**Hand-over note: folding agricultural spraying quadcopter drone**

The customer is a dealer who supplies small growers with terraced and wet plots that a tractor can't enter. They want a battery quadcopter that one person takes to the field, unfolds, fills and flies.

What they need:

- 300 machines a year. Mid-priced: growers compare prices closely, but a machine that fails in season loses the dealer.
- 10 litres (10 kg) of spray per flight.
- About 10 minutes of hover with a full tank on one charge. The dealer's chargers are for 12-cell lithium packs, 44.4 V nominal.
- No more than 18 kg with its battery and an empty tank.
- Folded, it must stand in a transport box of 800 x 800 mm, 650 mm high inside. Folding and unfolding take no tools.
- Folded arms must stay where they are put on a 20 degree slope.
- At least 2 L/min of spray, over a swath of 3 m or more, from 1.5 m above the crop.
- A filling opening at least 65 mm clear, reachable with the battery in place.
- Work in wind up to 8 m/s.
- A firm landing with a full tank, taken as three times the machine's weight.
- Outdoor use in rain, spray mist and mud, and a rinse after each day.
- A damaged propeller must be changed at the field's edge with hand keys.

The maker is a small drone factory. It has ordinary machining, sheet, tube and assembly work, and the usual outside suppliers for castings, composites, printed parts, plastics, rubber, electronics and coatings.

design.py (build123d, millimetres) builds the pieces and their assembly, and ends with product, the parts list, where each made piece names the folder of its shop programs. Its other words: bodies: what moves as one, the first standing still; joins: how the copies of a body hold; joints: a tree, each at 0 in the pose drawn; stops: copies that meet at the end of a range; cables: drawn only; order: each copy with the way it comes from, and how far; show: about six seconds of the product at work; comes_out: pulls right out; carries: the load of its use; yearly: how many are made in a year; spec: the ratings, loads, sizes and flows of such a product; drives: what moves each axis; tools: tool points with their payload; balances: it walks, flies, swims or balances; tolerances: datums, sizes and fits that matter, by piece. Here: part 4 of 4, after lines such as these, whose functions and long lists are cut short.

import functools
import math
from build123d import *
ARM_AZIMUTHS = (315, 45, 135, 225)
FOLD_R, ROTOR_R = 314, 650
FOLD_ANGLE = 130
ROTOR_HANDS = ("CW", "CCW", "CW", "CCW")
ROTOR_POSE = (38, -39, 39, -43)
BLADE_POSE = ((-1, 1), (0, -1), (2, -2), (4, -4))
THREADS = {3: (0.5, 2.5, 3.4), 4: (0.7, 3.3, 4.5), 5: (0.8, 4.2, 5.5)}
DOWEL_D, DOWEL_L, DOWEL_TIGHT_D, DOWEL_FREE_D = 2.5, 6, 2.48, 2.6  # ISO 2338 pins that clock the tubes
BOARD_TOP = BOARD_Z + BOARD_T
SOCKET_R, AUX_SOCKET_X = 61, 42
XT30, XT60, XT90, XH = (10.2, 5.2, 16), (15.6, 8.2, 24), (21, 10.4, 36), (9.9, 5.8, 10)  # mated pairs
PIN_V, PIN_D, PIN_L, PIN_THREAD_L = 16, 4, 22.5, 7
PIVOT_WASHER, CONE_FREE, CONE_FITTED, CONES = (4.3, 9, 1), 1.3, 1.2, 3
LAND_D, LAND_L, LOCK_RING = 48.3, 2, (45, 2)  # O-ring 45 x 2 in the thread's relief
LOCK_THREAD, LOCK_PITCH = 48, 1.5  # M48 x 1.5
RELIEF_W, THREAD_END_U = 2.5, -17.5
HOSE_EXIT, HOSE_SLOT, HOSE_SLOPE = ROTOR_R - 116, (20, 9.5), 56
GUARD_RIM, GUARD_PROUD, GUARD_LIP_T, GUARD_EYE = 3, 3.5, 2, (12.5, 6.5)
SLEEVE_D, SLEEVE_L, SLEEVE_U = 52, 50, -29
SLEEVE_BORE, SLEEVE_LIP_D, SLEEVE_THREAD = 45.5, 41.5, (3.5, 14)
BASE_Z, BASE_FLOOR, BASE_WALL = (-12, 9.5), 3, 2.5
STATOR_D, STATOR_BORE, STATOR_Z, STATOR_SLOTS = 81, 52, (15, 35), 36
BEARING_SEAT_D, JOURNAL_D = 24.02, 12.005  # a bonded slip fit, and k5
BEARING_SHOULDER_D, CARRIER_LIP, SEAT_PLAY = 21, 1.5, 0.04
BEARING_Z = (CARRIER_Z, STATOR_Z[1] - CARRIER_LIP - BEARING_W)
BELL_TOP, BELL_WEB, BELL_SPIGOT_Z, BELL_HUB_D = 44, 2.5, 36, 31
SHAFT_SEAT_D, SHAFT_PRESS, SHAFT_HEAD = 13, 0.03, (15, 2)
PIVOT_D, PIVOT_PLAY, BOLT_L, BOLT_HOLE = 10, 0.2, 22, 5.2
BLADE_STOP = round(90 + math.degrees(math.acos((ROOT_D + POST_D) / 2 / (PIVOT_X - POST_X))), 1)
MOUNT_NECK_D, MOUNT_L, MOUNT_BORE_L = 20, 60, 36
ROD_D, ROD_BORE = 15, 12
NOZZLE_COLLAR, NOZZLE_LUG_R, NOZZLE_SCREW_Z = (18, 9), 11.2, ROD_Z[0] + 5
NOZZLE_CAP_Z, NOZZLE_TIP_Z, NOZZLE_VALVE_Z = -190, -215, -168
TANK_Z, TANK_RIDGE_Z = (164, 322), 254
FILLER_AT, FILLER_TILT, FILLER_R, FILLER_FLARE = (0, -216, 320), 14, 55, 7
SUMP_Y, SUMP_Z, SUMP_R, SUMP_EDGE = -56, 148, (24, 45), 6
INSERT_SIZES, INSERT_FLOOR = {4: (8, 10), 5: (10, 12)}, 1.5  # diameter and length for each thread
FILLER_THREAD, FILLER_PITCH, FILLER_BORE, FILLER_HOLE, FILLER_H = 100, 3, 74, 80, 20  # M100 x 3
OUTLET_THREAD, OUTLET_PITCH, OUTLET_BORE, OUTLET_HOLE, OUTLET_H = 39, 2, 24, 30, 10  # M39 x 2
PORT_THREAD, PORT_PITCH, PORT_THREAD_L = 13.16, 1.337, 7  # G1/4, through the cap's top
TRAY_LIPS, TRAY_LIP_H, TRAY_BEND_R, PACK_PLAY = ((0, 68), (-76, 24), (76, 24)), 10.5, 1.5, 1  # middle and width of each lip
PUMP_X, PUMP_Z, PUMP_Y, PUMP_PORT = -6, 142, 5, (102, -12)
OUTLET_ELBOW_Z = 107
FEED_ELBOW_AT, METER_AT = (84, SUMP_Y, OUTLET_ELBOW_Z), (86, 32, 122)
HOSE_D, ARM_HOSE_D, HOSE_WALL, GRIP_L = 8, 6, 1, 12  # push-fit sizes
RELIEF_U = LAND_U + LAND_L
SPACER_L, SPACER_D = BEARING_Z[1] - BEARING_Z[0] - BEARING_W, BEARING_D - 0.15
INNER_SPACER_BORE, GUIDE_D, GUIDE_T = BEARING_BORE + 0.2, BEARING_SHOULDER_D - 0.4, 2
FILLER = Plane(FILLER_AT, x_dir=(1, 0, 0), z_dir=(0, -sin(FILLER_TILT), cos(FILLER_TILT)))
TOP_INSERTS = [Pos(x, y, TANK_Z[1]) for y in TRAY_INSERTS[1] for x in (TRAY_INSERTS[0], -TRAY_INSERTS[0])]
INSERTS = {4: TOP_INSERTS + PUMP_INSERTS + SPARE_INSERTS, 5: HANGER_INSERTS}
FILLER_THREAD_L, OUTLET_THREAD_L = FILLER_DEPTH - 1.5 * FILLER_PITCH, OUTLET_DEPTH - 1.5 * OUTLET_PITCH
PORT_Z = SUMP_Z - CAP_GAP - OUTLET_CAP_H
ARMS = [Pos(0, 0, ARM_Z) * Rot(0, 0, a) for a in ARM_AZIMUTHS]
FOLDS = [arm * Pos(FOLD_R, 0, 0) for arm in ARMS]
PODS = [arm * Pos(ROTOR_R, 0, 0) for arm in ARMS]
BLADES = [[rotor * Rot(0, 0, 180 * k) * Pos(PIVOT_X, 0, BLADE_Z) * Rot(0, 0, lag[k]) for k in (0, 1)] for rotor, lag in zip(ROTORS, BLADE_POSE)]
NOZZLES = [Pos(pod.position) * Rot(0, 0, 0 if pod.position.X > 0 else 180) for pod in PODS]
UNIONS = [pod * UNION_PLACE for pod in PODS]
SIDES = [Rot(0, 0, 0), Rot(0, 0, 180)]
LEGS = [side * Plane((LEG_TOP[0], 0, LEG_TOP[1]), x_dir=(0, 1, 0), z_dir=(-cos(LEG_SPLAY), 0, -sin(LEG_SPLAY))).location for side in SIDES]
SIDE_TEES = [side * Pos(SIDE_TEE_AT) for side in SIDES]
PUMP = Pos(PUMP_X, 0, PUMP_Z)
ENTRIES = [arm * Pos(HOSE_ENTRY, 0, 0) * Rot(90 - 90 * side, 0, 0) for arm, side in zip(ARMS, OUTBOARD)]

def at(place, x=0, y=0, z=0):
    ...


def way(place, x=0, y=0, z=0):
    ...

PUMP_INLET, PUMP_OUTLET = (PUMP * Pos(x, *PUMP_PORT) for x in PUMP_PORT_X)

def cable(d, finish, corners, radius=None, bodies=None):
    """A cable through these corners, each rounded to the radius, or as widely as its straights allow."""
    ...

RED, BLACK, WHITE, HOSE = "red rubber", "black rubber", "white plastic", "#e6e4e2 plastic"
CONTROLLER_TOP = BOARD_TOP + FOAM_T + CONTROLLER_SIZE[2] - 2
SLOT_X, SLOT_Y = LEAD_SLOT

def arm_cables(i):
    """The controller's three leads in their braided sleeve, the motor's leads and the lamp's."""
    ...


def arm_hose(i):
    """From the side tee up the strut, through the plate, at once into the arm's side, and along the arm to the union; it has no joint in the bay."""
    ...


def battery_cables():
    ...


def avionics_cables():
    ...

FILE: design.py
def pump_cables():
    def up(y):
        return [(162.5, y, 254), (126, y, 345), (SLOT_X, y, 390)]

    can = PUMP_X + 26
    power, command, pulses = SLOT_Y - 5, SLOT_Y - 1, SLOT_Y + 2.5
    return [cable(3.5, BLACK, [(can, 20, PUMP_Z), (66, 14, PUMP_Z + 6), *up(power), (SLOT_X, power, 432), (96, -5, 464), (AUX_SOCKET_X, -1, 464), (AUX_SOCKET_X, -1, BOARD_TOP + XT60[2])]),
            cable(2, BLACK, [(can, 26, PUMP_Z), (68, 20, PUMP_Z + 6), *up(command), (SLOT_X, command, 432), (100, -1, 452), (60, 3, 461), (8, 3, 461), (8, -23, 461), (8, -23, CONTROLLER_TOP)]),
            cable(2, BLACK, [at(Pos(METER_AT), 9), at(Pos(METER_AT), 28), *up(pulses), (SLOT_X, pulses, 432), (102, 3, 450), (60, 7, 459), (8, 7, 459), (8, 23, 459), (8, 23, CONTROLLER_TOP)])]


# ================================================================ Product

ALUMINIUM, STRONG_ALUMINIUM, SHEET = "aluminium 6061-T6", "aluminium 7075-T6", "aluminium 5052-H32"
ANODISED, HARD_ANODISED = "black anodised", "black hard anodised"
FRAME = ("Lower plate", "Upper plate", "Inner tube", "Outer tube", "Drop rod", "Mast")
BLADE_PLASTIC = "PA6-GF30"
UP, UNDER = (0, 0, 1), (0, 0, -1)
MOTOR = "frameless outrunner motor 8120, 36 slots 42 poles, 100 rpm/V, 44 V 3000 W, sensorless"
NOZZLE = "spray nozzle with diaphragm anti-drip valve, bayonet cap and 110-02 fan tip"
PUMP_UNIT = "diaphragm pump with brushless motor and controller, 44 V 60 W, 5 L/min, 3.5 bar, IP67"
BEARING = "BEARING 6901 2RS C3"
UNION, TEE, SIDE_TEE = "push-fit union 6", "push-fit tee 8", "push-fit tee 8 to 6"
ELBOW, SWIVEL_ELBOW = "push-fit elbow 8", "swivel push-fit elbow 8, G1/4 with captive sealing ring"


def made(name, material, finish, **more):
    return {named(name): {"folder": name.lower().replace(" ", "_"), "material": material, "finish": finish, **more}}


def bought(name, what, finish=None, grams=None, **more):
    return {name: {"bought": what, **({"finish": finish} if finish else {}), **({"grams": grams} if grams else {}), **more}}


def thread(male, d, pitch, start, end):
    return [{"male": male, "d": d, "pitch": pitch, "from": start, "to": end}]


def named(piece):
    """Screws go in with thread lock, but for the canopy's and the nozzles', where it would crack the plastic, and the board's, which have lock nuts."""
    return f"{piece}, thread lock" if piece.endswith(("screw", "bolt")) and piece not in ("Canopy screw", "Nozzle screw", "Board screw") else piece


def some(piece, count, group=0):
    """The names of one group of so many copies."""
    return [f"{named(piece)}-{group * count + k + 1}" for k in range(count)]


def one(i, *pieces):
    return [f"{named(piece)}-{i + 1}" for piece in pieces]


def blades(i):
    return some(f"{ROTOR_HANDS[i]} blade", 2, i // 2)


def put(copies, come=None, travel=30, **more):
    return {"put": [copies] if isinstance(copies, str) else copies, **({"from": come, "travel": travel} if come else {}), **more}


def parked(i):
    """Rotor i turned square to its arm, with both blades laid back along it."""
    turn = (ARM_AZIMUTHS[i] + 90 - ROTOR_POSE[i] + 180) % 360 - 180
    return {f"rotor {i + 1}": turn, f"blade {i + 1}a": 90 - BLADE_POSE[i][0], f"blade {i + 1}b": -90 - BLADE_POSE[i][1]}


UNLOCKED, LOCK_TURNS, SLEEVE_TRAVEL = 57, 8, HOSE_EXIT - HOSE_SLOT[0] / 2 - GUARD_RIM - FOLD_R - SLEEVE_U - SLEEVE_L


def arm_bodies(i):
    n = i + 1
    return {f"arm {n}": [*one(i, "Outer tube", "Hinge tongue", "Pod base", "Pod clamp", "Pod cover", "Pod lamp", "Speed controller", "Stator carrier", "Stator", "Bearing spacer",
                              "Pod dowel", "Lead bush", "Rod mount", "Drop rod", "Rod pin", "Nozzle body", "Nozzle screw", "Nozzle cap", "Nozzle tip", "Hose union", "Drop hose",
                              "Fold bush", "Hose guard", "Friction washer"), *some("Hinge spring washer", CONES, i),
                         *some("Tube screw", 2, 2 * i + 1), *some("Pod clamp screw", 4, i), *some("Cover screw", 4, i), *some("Motor screw", 4, i),
                         *some("Bearing outer ring", 2, i), *some("Mount screw", 2, i), *some("Union ring", 2, i), *some("Phase connector", 3, i)],
            f"sleeve {n}": one(i, "Lock sleeve"),
            f"rotor {n}": [*one(i, "Magnet ring", "Motor bell", "Motor shaft", "Inner spacer", "Shaft retainer", "Shaft screw", "Propeller hub", "Hub plate"), *some("Bearing inner ring", 2, i),
                           *some("Hub screw", 4, i), *some("Hub plate screw", 2, i), *some("Blade bolt", 2, i), *some("Blade washer", 4, i), *some("Blade spring washer", 2, i)],
            **{f"blade {n}{letter}": [blade] for letter, blade in zip("ab", blades(i))}}


def arm_joints(i):
    n = i + 1
    clear = {**parked(i), **parked((i + 1) % 4), f"lock {n}.slide": UNLOCKED}
    # The sleeve locks the straight arm; unlocked, the friction washer keeps it where it is put. The bolt is turned 0.4 turn past snug.
    return [{"name": f"fold {n}", "type": "hinge", "on": "frame", "moves": f"arm {n}", "at": at(FOLDS[i], 0, PIN_V), "axis": UP, "range": [0, FOLD_ANGLE], "after": clear, "holds_by": one(i, "Friction washer", "Hinge fork")},
            {"name": f"lock {n}", "type": "turn-slide", "on": f"arm {n}", "moves": f"sleeve {n}", "at": at(FOLDS[i]), "axis": way(ARMS[i], 1), "range": [0, SLEEVE_TRAVEL],
             "holds_by": one(i, "Lock ring", "Lock sleeve")},
            {"name": f"rotor {n}", "type": "hinge", "on": f"arm {n}", "moves": f"rotor {n}", "at": at(PODS[i], 0, 0, STATOR_Z[0]), "axis": UP},
            # The bolt is tightened to 4 N m on the hub's journal; the spring washer alone sets the drag.
            *[{"name": f"blade {n}{letter}", "type": "hinge", "on": f"rotor {n}", "moves": f"blade {n}{letter}", "at": at(BLADES[i][k]), "axis": UP,
               "range": [-BLADE_STOP - BLADE_POSE[i][k], BLADE_STOP - BLADE_POSE[i][k]], "holds_by": [some("Blade washer", 4, i)[2 * k], blades(i)[k]]} for k, letter in enumerate("ab")]]


def arm_stops(i):
    return [*[{"joint": f"fold {i + 1}", "at": angle, "between": one(i, "Hinge fork", "Hinge tongue")} for angle in (0, FOLD_ANGLE)],
            {"joint": f"lock {i + 1}.slide", "at": SLEEVE_TRAVEL, "between": one(i, "Lock sleeve", "Hose guard")},
            *[{"joint": f"blade {i + 1}{letter}", "at": end * BLADE_STOP - BLADE_POSE[i][k], "between": [blades(i)[k], f"Propeller hub-{i + 1}"]} for k, letter in enumerate("ab") for end in (1, -1)]]


def arm_joins(i):
    pairs = [("Hinge fork", "Inner tube", "glue"), ("Hinge tongue", "Outer tube", "glue"), ("Arm seal", "Inner tube", "press"),
             ("Root bung", "Inner tube", "press"), ("Fold bush", "Hinge tongue", "press"), ("Hose guard", "Outer tube", "snap"),
             ("Pod clamp", "Outer tube", "clamp"), ("Pod base", "Outer tube", "clamp"), ("Stator", "Stator carrier", "glue"), ("Magnet ring", "Motor bell", "glue"),
             ("Motor shaft", "Motor bell", "press"), ("Speed controller", "Pod cover", "glue"), ("Pod lamp", "Pod cover", "glue"),
             ("Pod dowel", "Pod base", "press"), ("Lead bush", "Pod base", "press"), ("Lock ring", "Hinge fork", "press"), ("Drop rod", "Rod mount", "glue"), ("Rod pin", "Rod mount", "glue"),
             ("Drop hose", "Nozzle body", "press"), ("Drop hose", "Hose union", "press")]  # push-fit: a toothed collet grips each end
    return [*[[*one(i, a, b), how] for a, b, how in pairs],
            *[[half, f"Inner tube-{i + 1}", "clamp"] for half in some("Arm cap", 2, i) + some("Arm saddle", 2, i)],
            [f"Arm dowel-{i + 1}", some("Arm saddle", 2, i)[0], "press"],
            *[[pair, f"Speed controller-{i + 1}", "solder"] for pair in some("Phase connector", 3, i)],
            *[[ring, f"Stator carrier-{i + 1}", "glue"] for ring in some("Bearing outer ring", 2, i)],  # retaining compound
            *[[ring, f"Motor shaft-{i + 1}", "press"] for ring in some("Bearing inner ring", 2, i)]]


def arm_groups(i):
    n, out, back = i + 1, way(ARMS[i], 1), way(ARMS[i], -1)
    (low_outer, high_outer), (low_inner, high_inner), screws = some("Bearing outer ring", 2, i), some("Bearing inner ring", 2, i), some("Tube screw", 4, i)
    washers, valve, beside = some("Blade washer", 4, i), way(NOZZLES[i], 1), way(ARMS[i], 0, 1)
    # Each bell is balanced to G6.3 with putty in its vents, and each propeller on a mandrel, its blades paired to 0.1 g.
    return [{"group": f"bell {n}", "steps": [put(f"Motor bell-{n}"), put(f"Motor shaft-{n}", UP, 45), put(f"Magnet ring-{n}", UNDER, 35)]},
            {"group": f"propeller {n}", "steps": [put(f"Propeller hub-{n}"), put(washers[::2], UP, 12), put(blades(i), UP, 25), put(washers[1::2], UP, 5), put(some("Blade spring washer", 2, i), UP, 5),
                                                  put(f"Hub plate-{n}", UP, 5), put(some("Hub plate screw", 2, i), UP, 12), put(some("Blade bolt", 2, i), UP, 25)]},
            {"group": f"cover {n}", "steps": [put(f"Pod cover-{n}"), put(f"Speed controller-{n}", UP, 10), *[put(pair, out, 20) for pair in some("Phase connector", 3, i)],
                                              put(f"Pod lamp-{n}", UNDER, 10)]},
            {"group": f"pod {n}", "steps": [put(f"Stator carrier-{n}"), put([high_outer, high_inner], UNDER, 30), put(f"Bearing spacer-{n}", UNDER, 25), put(f"Inner spacer-{n}", UNDER, 25),
                                            put([low_outer, low_inner], UNDER, 10),
                                            put(f"Stator-{n}", UP), put(f"@bell {n}", UP, 40), put(f"Shaft retainer-{n}", UNDER, 10), put(one(i, "Shaft screw"), UNDER, 12),
                                            put(f"Pod base-{n}", UNDER, 15), put(f"Pod dowel-{n}", UNDER, 10), put(some("Motor screw", 4, i), UNDER),
                                            put(f"@cover {n}", UNDER), put(some("Cover screw", 4, i), UNDER, 15), put(f"Lead bush-{n}", back, 10)]},
            # The hose is fed out of the rod's foot and pushed home in the nozzle in plain sight; with its screw out, the nozzle comes off the same way.
            {"group": f"drop {n}", "steps": [put(f"Drop rod-{n}"), put(f"Drop hose-{n}", in_place="threaded"), put(one(i, "Nozzle body", "Nozzle cap", "Nozzle tip"), UNDER, 20),
                                             put(f"Nozzle screw-{n}", tuple(-Vector(valve)), 10), put([f"Hose union-{n}", *some("Union ring", 2, i)], way(UNIONS[i], -1), 20)]},
            # The fold bush goes in from the tongue's nose, which the folded arm lays open: it is closed round the leads and the hose once they are drawn through
            {"group": f"tongue {n}", "steps": [put(f"Hinge tongue-{n}"), put(f"Fold bush-{n}", back)]},
            {"group": f"arm set {n}", "steps": [put(f"Hinge fork-{n}"), put(f"Lock ring-{n}", out, 45), put(f"@tongue {n}", out), put(f"Friction washer-{n}", beside, 15),
                                                *[put(cone, beside, 15) for cone in some("Hinge spring washer", CONES, i)[::-1]], put(one(i, "Hinge bolt"), UNDER, 40),
                                                put(f"Inner tube-{n}", back, 45), put(f"Outer tube-{n}", out, 45),
                                                put(screws[::2], UP, 10), put(screws[1::2], UNDER, 10), put(f"Lock sleeve-{n}", out, 325), put(f"Arm seal-{n}", back, 90),
                                                put(f"Hose guard-{n}", UNDER, 10), put(f"Tube grommet-{n}", way(ENTRIES[i], 0, 1), 10), put(f"Blind grommet-{n}", way(ENTRIES[i], 0, -1), 10),
                                                put(f"@pod {n}", path=[(0, 0, -4), way(ARMS[i], 50)]), put(f"Pod clamp-{n}", UP), put(some("Pod clamp screw", 4, i), UP, 35),
                                                put(f"Rod mount-{n}", UNDER, 10), put(some("Mount screw", 2, i), UNDER, 70), put(f"@drop {n}", UNDER, 45), put(f"Rod pin-{n}", beside, 25),
                                                put(f"Root bung-{n}", back, 10)]}]


def side_steps(k):
    out = way(SIDES[k], 1)
    return [put(f"@leg {k + 1}", out, 40), put(some("Hanger cap", 2, k), out, 20), put(some("Hanger screw", 4, k), out, 20),
            put(some("Leg socket", 2, k), way(SIDES[k], -1), 20), put(some("Socket cap", 2, k), out, 20), put(some("Leg clamp screw", 8, k), out, 20)]


FOUR, FILLER_UP = range(4), tuple(FILLER.z_dir)
INSERT_COPIES = some("Tank insert", len(INSERTS[4])) + some("Hanger insert", len(INSERTS[5]))
TOP_INSERT_COPIES = some("Tank insert", len(TOP_INSERTS))
BOARD_CONNECTORS = [*some("Power connector", 6), *some("Signal connector", 4), "Harness connector-1", "Module connector-1"]
RISERS = {"Module pad-1": "Power module-1", "Module pad-2": "Receiver-1", "Lamp pad-1": "Status lamp-1"}

TANK_HOSES = (("Outlet hose", "Outlet elbow-1", "Feed elbow-1"), ("Meter hose", "Feed elbow-1", "Flow meter-1"), ("Suction hose", "Flow meter-1", "Pump-1"),
              ("Delivery hose", "Pump-1", "Delivery tee-1"), ("Right hose", "Delivery tee-1", "Side tee-1"), ("Left hose", "Delivery tee-1", "Side tee-2"))

product = {
    "name": "10 litre folding agricultural spraying quadcopter drone",
    "yearly": 300,
    "pieces": {
        **{k: v for name in (*FRAME, "Arm saddle", "Arm cap", "Plug holder", "Pod base", "Pod clamp", "Pod cover", "Stator carrier", "Motor bell", "Hub plate",
                             "Leg socket", "Socket cap", "Leg tube", "Crossbar", "Tank hanger", "Hanger cap", "Mast foot", "Puck seat") for k, v in made(name, ALUMINIUM, ANODISED).items()},
        **made("Hinge fork", ALUMINIUM, ANODISED, threads=thread(True, LOCK_THREAD, LOCK_PITCH, (RELIEF_U + RELIEF_W, 0, 0), (THREAD_END_U, 0, 0))),
        **made("Hinge tongue", ALUMINIUM, HARD_ANODISED),
        **made("Hinge bolt", "stainless steel 420", "stainless steel", threads=thread(True, PIN_D, THREADS[PIN_D][0], (0, 0, PIN_L), (0, 0, PIN_L - PIN_THREAD_L))),
        **made("Propeller hub", STRONG_ALUMINIUM, HARD_ANODISED),
        **made("Battery tray", SHEET, ANODISED),
        **made("Lock sleeve", ALUMINIUM, HARD_ANODISED, threads=thread(False, LOCK_THREAD, LOCK_PITCH, *[(x, 0, 0) for x in SLEEVE_THREAD])),
        **made("Canopy bracket", ALUMINIUM, "aluminium"),
        **made("Bearing spacer", ALUMINIUM, "aluminium"),
        **made("Inner spacer", ALUMINIUM, "aluminium"),
        **made("Motor shaft", "stainless steel 303", "stainless steel"),
        **made("Shaft retainer", "stainless steel 303", "stainless steel"),
        **made("Pump plate", SHEET, "aluminium"),
        **made("Canopy", "ASA", "#d9dce0 plastic"),
        **made("Arm seal", "rubber EPDM", "black rubber"),
        **made("Plug seal", "rubber EPDM", "black rubber"),
        **made("Root bung", "rubber EPDM", "black rubber"),
        **made("Fold bush", "rubber EPDM", "black rubber"),
        **made("Hose guard", "rubber EPDM", "black rubber"),
        **made("Rim gasket", "foam", "black foam"),
        **made("Skid pad", "rubber EPDM", "black rubber"),
        **made("Filler gasket", "foam", "black foam"),
        **made("Outlet gasket", "rubber FKM", "black rubber"),
        **made("CW blade", BLADE_PLASTIC, "#303033 plastic"),
        **made("CCW blade", BLADE_PLASTIC, "#303033 plastic"),
        **made("Rod mount", "PA6", "black plastic"),
        **made("Drain baffle", "PA6", "black plastic"),
        **made("Tank", "HDPE", "#ececea plastic"),
        **made("Filler neck", "HDPE", "#ececea plastic", threads=thread(True, FILLER_THREAD, FILLER_PITCH, (0, 0, 0), (0, 0, FILLER_H))),
        **made("Outlet neck", "HDPE", "#ececea plastic", threads=thread(True, OUTLET_THREAD, OUTLET_PITCH, (0, 0, 0), (0, 0, OUTLET_H))),
        **made("Filler cap", "PP", "#0a78e6 plastic", threads=thread(False, FILLER_THREAD, FILLER_PITCH, (0, 0, 0), (0, 0, FILLER_THREAD_L))),
        **made("Outlet cap", "PP", "white plastic", threads=thread(False, OUTLET_THREAD, OUTLET_PITCH, (0, 0, 0), (0, 0, OUTLET_THREAD_L))),
        **made("Distribution board", "FR4", "black plastic"),
        **bought("Stator", MOTOR, "copper", 400),
        **bought("Magnet ring", MOTOR, "#1c1c1e paint", 140),
        **bought("Speed controller", "potted brushless speed controller 12S 44 V 80 A", "black plastic", 85),
        **bought("Pod lamp", "LED navigation lamp 5 V 1 W, sealed", "clear", 6),
        **bought("Bearing outer ring", BEARING),
        **bought("Bearing inner ring", BEARING),
        **bought("Friction washer", "phenolic fabric washer 4.3 x 9 x 1", "#7a4a28 plastic", 0.1, material="phenolic laminate"),
        **bought("Hinge spring washer", f"stainless conical spring washer DIN 6796, 4.3 x 9 x 1, free height {CONE_FREE}", "stainless steel", 0.4, material="stainless spring steel 301"),
        **bought("Arm dowel", f"ISO2338 {DOWEL_D}x{DOWEL_L}", "stainless steel"),
        **bought("Pod dowel", f"ISO2338 {DOWEL_D}x{DOWEL_L}", "stainless steel"),
        **bought("Rod pin", f"ISO2338 {DOWEL_D}x{MOUNT_NECK_D}", "stainless steel"),
        **bought("Lock ring", f"ORING {LOCK_RING[0]}x{LOCK_RING[1]}", "black rubber", material="rubber EPDM"),
        **bought("Blade washer", "PTFE-faced stainless thrust washer 10.2 x 20 x 1", "black plastic", 1.5),
        **bought("Blade spring washer", "stainless curved spring washer 10.5 x 18 x 0.8, free height 1.6", "stainless steel", 1, material="stainless spring steel 301", flexible=True),
        **bought("Nozzle body", NOZZLE, "black plastic", 33, threads=thread(False, 3, 0.5, (-NOZZLE_LUG_R, 0, NOZZLE_SCREW_Z), (-ROD_D / 2, 0, NOZZLE_SCREW_Z))),
        **bought("Nozzle cap", NOZZLE, "#e0141c plastic", 7),
        **bought("Nozzle tip", NOZZLE, "#f2d21a plastic", 2),
        **bought("Hose union", UNION, "black plastic", 5),
        **bought("Union ring", UNION, "#1450dc plastic", 0.3),
        **bought("Delivery tee", TEE, "black plastic", 11),
        **bought("Delivery tee ring", TEE, "#1450dc plastic", 0.4),
        **bought("Side tee", SIDE_TEE, "black plastic", 9),
        **bought("Side tee inlet ring", SIDE_TEE, "#1450dc plastic", 0.4),
        **bought("Side tee outlet ring", SIDE_TEE, "#1450dc plastic", 0.3),
        **bought("Feed elbow", ELBOW, "black plastic", 8),
        **bought("Feed elbow ring", ELBOW, "#9a9ca0 plastic", 0.4),
        **bought("Outlet elbow ring", SWIVEL_ELBOW, "#9a9ca0 plastic", 0.4),
        **bought("Outlet elbow", SWIVEL_ELBOW, "black plastic", 18, threads=thread(True, PORT_THREAD, PORT_PITCH, (0, 0, PORT_Z - OUTLET_ELBOW_Z), (0, 0, PORT_Z - OUTLET_ELBOW_Z + PORT_THREAD_L))),
        **{k: v for name, _, _ in TANK_HOSES for k, v in bought(name, "polyurethane hose 8 x 6", HOSE, material="TPE", flexible=True).items()},
        **bought("Drop hose", "polyurethane hose 6 x 4", HOSE, material="TPE", flexible=True),
        **bought("Flow meter", "turbine flow meter 0.3 to 6 L/min, 5 V, push-fit 8", "black plastic", 30),
        **bought("Strainer", "thimble strainer 24 x 34, 50 mesh", "stainless steel", 5),
        **bought("Cap vent", "silicone tank vent with pull loop", "white plastic", 3, material="silicone"),
        **bought("Pump", PUMP_UNIT, "black plastic", 308),
        **bought("Pump rotor", PUMP_UNIT, "steel", 80),
        **bought("Battery pack", "lithium polymer battery 12S 44.4 V 16 Ah 25C, with twin leads, balance plug, protection board, thermistor and a 200 A, 70 V DC fuse in each positive lead, inside the case", "#141416 plastic", 4020),
        **bought("Tray pad", "self-adhesive anti-slip rubber strip 25 x 1, 170 long", "black rubber", 5, material="rubber EPDM"),
        **bought("Battery strap", "hook-and-loop strap 25 wide, with buckles", "black fabric", 18, material="fabric"),
        # Each connector is drawn as its mated pair; only the socket is soldered or bonded, and the plug pulls out
        **bought("Tail connector", "XT90-S anti-spark plug and socket 90 A", "#f0b41e plastic", 15),
        **bought("Pack connector", "XT90-S anti-spark plug and socket 90 A", "#f0b41e plastic", 15),
        **bought("Power connector", "XT60 plug and board socket 60 A", "#f0b41e plastic", 7),
        **bought("Phase connector", "4 mm bullet plug and socket 70 A, in sealing sleeves", "black plastic", 2),
        **bought("Module connector", "XT30 plug and board socket 30 A", "#f0b41e plastic", 2),
        **bought("Signal connector", "JST XH 3-way plug and header", "white plastic", 0.6),
        **bought("Harness connector", "JST XH 8-way plug and header", "white plastic", 1.5),
        **bought("Flight controller", "flight controller 5 V 3 W, three inertial units, two barometers", "#2a2c30 paint", 56),
        **bought("Foam pad", "double-sided damping foam pad", "grey foam", 1, material="foam"),
        **bought("Module pad", "double-sided closed-cell foam pad 22 x 36 x 4", "black foam", 0.4, material="foam"),
        **bought("Lamp pad", "double-sided closed-cell foam pad 20 x 20 x 4", "black foam", 0.2, material="foam"),
        **bought("Power module", "power module 44 V to 5 V 3 A, fused, with voltage sensing", "black plastic", 35),
        **bought("Receiver", "radio receiver 2.4 GHz 5 V", "black plastic", 14),
        **bought("Status lamp", "LED status lamp 5 V 1 W", "white plastic", 12),
        **bought("Positioning antenna", "GNSS receiver and compass 5 V", "white plastic", 40),
        **bought("Aerial", "2.4 GHz rod aerial with coaxial lead", "black plastic", 6),
        **{k: v for name in ("Mast tie", "Lead tie", "Aerial tie", "Hose tie") for k, v in bought(name, "cable tie 3.6 wide", "black plastic", 1, material="PA6", flexible=True).items()},
        **bought("Hose grommet", "rubber grommet 6 x 9 x 3", "black rubber", 0.5, material="rubber"),
        **bought("Tube grommet", "rubber grommet 6 x 9 x 1.5", "black rubber", 0.4, material="rubber"),
        **bought("Blind grommet", "blind rubber grommet 9 x 1.5", "black rubber", 0.5, material="rubber"),
        **bought("Lead grommet", "split oval rubber grommet 19 x 10 x 3", "black rubber", 1, material="rubber"),
        **bought("Lead bush", "split oval rubber cable bush 19 x 10 x 6, flanged", "black rubber", 1, material="rubber"),
        **bought("Lens plug", "clear polyurethane plug for a hole of 8", "clear", 0.3, material="TPE"),
        **bought("Canopy washer", "rubber washer 3 x 7 x 1", "black rubber", 0.05, material="rubber"),
        **bought("Board spacer", "nylon spacer 3.2 x 7 x 6", "black plastic", 0.2, material="PA6"),
        **bought("Board nut", "ISO10511 M3"),
        **{k: v for name, d, grams in (("Tank insert", 4, 3), ("Hanger insert", 5, 6)) for size, length in [INSERT_SIZES[d]] for k, v in bought(
            name, f"knurled blind brass heat-set insert M{d}, {size} x {length}", "brass", grams, material="brass C360", threads=thread(False, d, THREADS[d][0], (0, 0, 0), (0, 0, INSERT_FLOOR - length))).items()},
        **{named(name): {"bought": size, "finish": "stainless steel"} for size, names in {
            "ISO4762 M3x8": ("Cover screw", "Motor screw", "Hub plate screw"), "ISO4762 M3x12": ("Hub screw", "Hanger screw", "Leg clamp screw"), "ISO4762 M3x14": ("Pod clamp screw",),
            "ISO4762 M3x22": ("Mount screw",), "ISO4762 M3x25": ("Arm clamp screw",), "ISO4762 M5x16": ("Tank screw",), "ISO7380 M3x5": ("Nozzle screw",), f"ISO7380 M5x{BOLT_L}": ("Blade bolt",),
            "ISO7380 M3x8": ("Canopy screw", "Upper plate screw", "Bracket screw", "Socket screw", "Pump screw"), "ISO7380 M3x16": ("Board screw",),
            "ISO7380 M4x8": ("Tray screw",), "ISO7380 M4x10": ("Shaft screw",), "ISO7380 M4x12": ("Pump plate screw",),
            "ISO10642 M3x5": ("Tube screw",), "ISO10642 M3x8": ("Saddle screw",)}.items() for name in names},
    },
    "bodies": {"frame": ["Lower plate-1"], **{k: v for i in FOUR for k, v in arm_bodies(i).items()}, "pump rotor": ["Pump rotor-1"], "filler cap": ["Filler cap-1", "Filler gasket-1", "Cap vent-1"]},
    "joins": [
        *[join for i in FOUR for join in arm_joins(i)],
        *[[*one(k, "Crossbar", "Leg tube"), "weld"] for k in (0, 1)],  # TIG
        *[[f"{piece}-{k + 1}", f"{tube}-{k // 2 + 1}", how] for k in FOUR for piece, tube, how in (
            ("Leg socket", "Leg tube", "clamp"), ("Socket cap", "Leg tube", "clamp"), ("Skid pad", "Leg tube", "glue"), ("Tank hanger", "Crossbar", "clamp"), ("Hanger cap", "Crossbar", "clamp"))],
        *[[tie, f"Leg tube-{k + 1}", "tie"] for k in (0, 1) for tie in some("Hose tie", 4, k)],
        *[[insert_copy, "Tank-1", "press"] for insert_copy in INSERT_COPIES],  # pressed in hot, as the rotating mould holds no inserts
        ["Filler neck-1", "Tank-1", "weld"], ["Outlet neck-1", "Tank-1", "weld"],  # spin-welded
        ["Cap vent-1", "Filler cap-1", "press"],  # pulled in past its barb
        *[[f"{hose}-1", fitting, "press"] for hose, *ends in TANK_HOSES for fitting in ends],  # push-fit: a toothed collet grips each end
        *[[connector, "Distribution board-1", "solder"] for connector in BOARD_CONNECTORS],
        *[[*one(k, piece, held), how] for k in (0, 1) for piece, held, how in (("Tail connector", "Plug holder", "glue"), ("Plug seal", "Tail connector", "press"))],
        *[[pad, "Battery tray-1", "glue"] for pad in some("Tray pad", 3)], ["Rim gasket-1", "Lower plate-1", "glue"], ["Lens plug-1", "Canopy-1", "glue"],
        *[[baffle, "Lower plate-1", "glue"] for baffle in some("Drain baffle", 4)],  # bedded in sealant
        # The avionics and the positioning antenna sit on double-sided tape, and peel off
        ["Foam pad-1", "Distribution board-1", "glue"], ["Flight controller-1", "Foam pad-1", "glue"],
        *[[pad, held, "glue"] for pad, module in RISERS.items() for held in ("Lower plate-1", module)],
        ["Mast tie-1", "Mast foot-1", "tie"], ["Mast tie-1", "Inner tube-4", "tie"], ["Mast foot-1", "Inner tube-4", "glue"],
        ["Lead tie-1", "Mast-1", "tie"], ["Mast-1", "Mast foot-1", "glue"], ["Puck seat-1", "Mast-1", "glue"], ["Positioning antenna-1", "Puck seat-1", "glue"],
        *[[f"Aerial tie-{k}", held, "tie"] for k in (1, 2) for held in (f"Aerial-{k}", f"Inner tube-{k + 1}")],
        *[[strap, held, "tie"] for strap in some("Battery strap", 2) for held in ("Battery tray-1", "Battery pack-1")],  # hook and loop, opened by hand
    ],
    "joints": [
        *[joint for i in FOUR for joint in arm_joints(i)],
        {"name": "pump", "type": "hinge", "on": "frame", "moves": "pump rotor", "at": at(PUMP, 0, 30), "axis": (0, 1, 0)},
        # The outlet cap unscrews too, to clean the strainer
        {"name": "filler", "type": "screw", "on": "frame", "moves": "filler cap", "at": FILLER_AT, "axis": FILLER_UP, "pitch": FILLER_PITCH, "range": [0, 7 * 360], "comes_out": True},
    ],
    "stops": [stop for i in FOUR for stop in arm_stops(i)],
    "drives": [*[{"joint": f"rotor {i + 1}", "by": one(i, "Stator", "Magnet ring"), "rated": 3.4, "peak": 6, "speed": 4400 * 6} for i in FOUR],
               {"joint": "pump", "by": ["Pump-1", "Pump rotor-1"], "rated": 0.12, "peak": 0.25, "speed": 3500 * 6}],
    "tools": [{"on": "Tank-1", "at": (0, 0, TANK_Z[0]), "payload_kg": 10}],
    "balances": True,
    # 44.4 V rail: one 12S pack. Its two equal 8 AWG leads, each with XT90-S connectors (the only isolators), share the current to the distribution board.
    #   Both come from the same cells, so no two voltages can be plugged together. Each carries 36 A in hover and 90 A at full thrust; either alone holds a laden hover.
    #   A 200 A fuse inside the pack guards each positive lead; the pack's board watches its cells and their heat, and never cuts the supply in flight.
    #   Motors 1 to 4: an 80 A controller in each pod, two 12 AWG leads from an XT60, three plugged phase leads to the stator; it also feeds the pod's lamp.
    #   The propeller sets a motor's draw: 18 A in hover, 45 A at full throttle (4.2 N m at 4,070 rpm). Only a spin-up asks for the peak torque.
    #   Pump: its own controller, 1.4 A from the right-hand XT60 through a 5 A fuse. Power module: 0.4 A from the XT30, through its own fuse.
    # 5 V rail: the power module, 3 A, to the flight controller, and from there to receiver, positioning antenna, status lamp and flow meter.
    # Signals: 400 Hz pulses through the harness, the board and a lead in each arm; 50 Hz pulses to the pump; pulses from the flow meter; coax to the aerials.
    # The motors have no brake or encoder, and the stop switch is on the pilot's transmitter.
    # Liquid: sump, strainer, flow meter, pump, delivery tee, side tees, and one hose through each arm to its nozzle.
    "cables": [*battery_cables(), *avionics_cables(), *pump_cables(), *[c for i in FOUR for c in [*arm_cables(i), arm_hose(i)]]],
    # Leads and arm hoses are cut, coiled and marked on a board, drawn through as each arm set is built, and clamped at their marks by bush and bung.
    # They are plugged before the upper plate goes on; short hoses are bent and pushed home
    "order": [
        *[group for i in FOUR for group in arm_groups(i)],
        *[{"group": f"leg {k + 1}", "steps": [put(f"Leg tube-{k + 1}"), put(f"Crossbar-{k + 1}", way(LEGS[k], 0, 1), 100), put(some("Skid pad", 2, k), way(LEGS[k], 0, 1), 30)]} for k in (0, 1)],
        {"group": "board", "steps": [put("Distribution board-1"), put(BOARD_CONNECTORS, UP, 10), put("Foam pad-1", UP, 20), put("Flight controller-1", UP, 20)]},
        {"group": "body", "steps": [put("Lower plate-1"), put("Rim gasket-1", UP, 5), put(some("Drain baffle", 4), UNDER, 10), put(some("Hose grommet", 4), UP, 10),
                                    put(some("Arm saddle", 8) + some("Canopy bracket", 4) + some("Plug holder", 2) + some("Board spacer", 4), UP, 10),
                                    put(some("Saddle screw", 16) + some("Bracket screw", 12), UNDER, 12), put(some("Arm dowel", 4), UP, 10),
                                    put("@board", UP), put(some("Board screw", 4), UNDER, 20), put(some("Board nut", 4), UP, 20),
                                    put(some("Tail connector", 2), (0, 1, 0), 40), put(some("Plug seal", 2), (0, 1, 0)), put([*RISERS], UP), put([*RISERS.values()], UP)]},
        {"group": "cap", "steps": [put("Filler cap-1"), put("Filler gasket-1", tuple(-FILLER.z_dir), 25), put("Cap vent-1", FILLER_UP, 12)]},
        {"group": "mast", "steps": [put("Mast foot-1"), put("Mast-1", UP, 12), put("Puck seat-1", UP, 18), put("Positioning antenna-1", UP, 5)]},
        put("Tank-1"), put("Filler neck-1", FILLER_UP, 10), put("Outlet neck-1", UNDER, 10),
        put(TOP_INSERT_COPIES, UP, 10), put([c for c in INSERT_COPIES if c not in TOP_INSERT_COPIES], UNDER, 10),
        put("Strainer-1", UNDER, 40), put("Outlet gasket-1", UNDER, 5), put("Outlet cap-1", UNDER, 20), put(["Outlet elbow-1", "Outlet elbow ring-1"], UNDER, 10),
        put("Pump plate-1", UNDER, 10), put(some("Pump plate screw", 4), UNDER, 12), put(["Pump-1", "Pump rotor-1"], UNDER, 15), put(some("Pump screw", 4), UNDER, 12),
        put("Battery tray-1", UP, 10), put(some("Tray screw", 4), UP, 12), put(some("Tray pad", 3), UP, 12),

        put(some("Tank hanger", 4), UNDER, 60), put(some("Tank screw", 4), UNDER, 20),
        *side_steps(0), *side_steps(1), put("@body", UP), put(some("Socket screw", 16), UP, 12),
        *[put(f"@arm set {i + 1}", UP, 60) for i in FOUR], put(some("Arm cap", 8), UP), put(some("Arm clamp screw", 16), UP, 35),
        put(["Feed elbow-1", *some("Feed elbow ring", 2), "Flow meter-1"], UNDER), put(["Delivery tee-1", *some("Delivery tee ring", 3)], UNDER, 40),
        *[put([*one(k, "Side tee", "Side tee inlet ring"), *some("Side tee outlet ring", 2, k)], UNDER) for k in (0, 1)],
        put([f"{hose}-1" for hose, _, _ in TANK_HOSES], in_place="threaded"), put(some("Hose tie", 8), in_place="tied"),
        put(some("Lead grommet", 2), UP, 10), put("Upper plate-1", UP, 10), put(some("Upper plate screw", 16), UP, 12), put("Canopy-1", UP, 70), put("Lens plug-1", (0, 1, 0), 10),
        *[put(some(piece, 2, k), way(SIDES[k], 1), 10) for piece in ("Canopy washer", "Canopy screw") for k in (0, 1)],
        put("@mast", UP, 10), put(["Mast tie-1", "Lead tie-1"], in_place="tied"), put(some("Aerial", 2), UNDER, 60), put(some("Aerial tie", 2), in_place="tied"),
        *[step for i in FOUR for step in (put(f"@propeller {i + 1}", UP, 10), put(some("Hub screw", 4, i), UP, 35))],
        put("@cap", FILLER_UP, 25), put("Battery pack-1", path=[(0, 0, TRAY_LIP_H), (0, 260, 0)]), put(some("Battery strap", 2), in_place="threaded"), put(some("Pack connector", 2), (0, 1, 0)),
    ],
    "show": [
        {"move": {"pump": 3600, **{f"rotor {i + 1}": parked(i)[f"rotor {i + 1}"] + (1440 if ROTOR_HANDS[i] == "CCW" else -1440) for i in FOUR}}, "seconds": 3, "steady": True},
        {"move": {**{k: v for i in FOUR for k, v in parked(i).items() if k.startswith("blade")},
                  **{f"lock {i + 1}.turn": 360 * LOCK_TURNS for i in FOUR}, **{f"lock {i + 1}.slide": LOCK_PITCH * LOCK_TURNS for i in FOUR}}, "seconds": 1.2},
        {"move": {f"lock {i + 1}.slide": UNLOCKED for i in FOUR}, "seconds": 0.4},
        {"move": {f"fold {i + 1}": FOLD_ANGLE for i in FOUR}, "seconds": 1.8},
    ],
    "tolerances": {"Motor bell": {"features": [{"at": (0, 0, BELL_SPIGOT_Z), "d": SHAFT_SEAT_D, "size": "H6"}]},
                   "Stator carrier": {"features": [{"at": (0, 0, BEARING_Z[1]), "d": BEARING_SEAT_D, "size": "JS7"}]},
                   "Motor shaft": {"features": [{"at": (0, 0, BEARING_Z[1]), "d": JOURNAL_D, "size": "js5"}]},
                   **{name: {"datums": [(r, 0, 0)], "features": [{"at": (r, 0, SPACER_L), "place": 0.02}]}
                      for name, r in (("Bearing spacer", BEARING_SHOULDER_D / 2 + 0.5), ("Inner spacer", INNER_SPACER_BORE / 2 + 0.5))}},
    "carries": [{"on": ["Tank-1"], "newtons": 98}],
    "spec": {"grams": 14400, "volts": 44.4, "watts": 3200, "run_hours": 0.17, "use": "outdoor, wet", "rpm": 4070,
             "flows": [{"of": "water", "bar": 0, "in": (0, SUMP_Y, TANK_RIDGE_Z), "out": at(PUMP_INLET, -GRIP_L - 2), "bore": 4},
                       *[{"of": "water", "bar": 3.5, "in": at(PUMP_OUTLET, 0, -4), "out": at(tee, 0, 5), "bore": 3} for tee in SIDE_TEES],
                       {"of": "water", "bar": 3.5, "in": at(UNIONS[0], -5), "out": at(PODS[0], 0, 0, NOZZLE_TIP_Z + 2), "bore": 1}],
             "loads": [{"on": f"Pod base-{i + 1}", "newtons": 120, "way": UP, "at": at(PODS[i], 0, 0, BASE_Z[1])} for i in FOUR]},
}
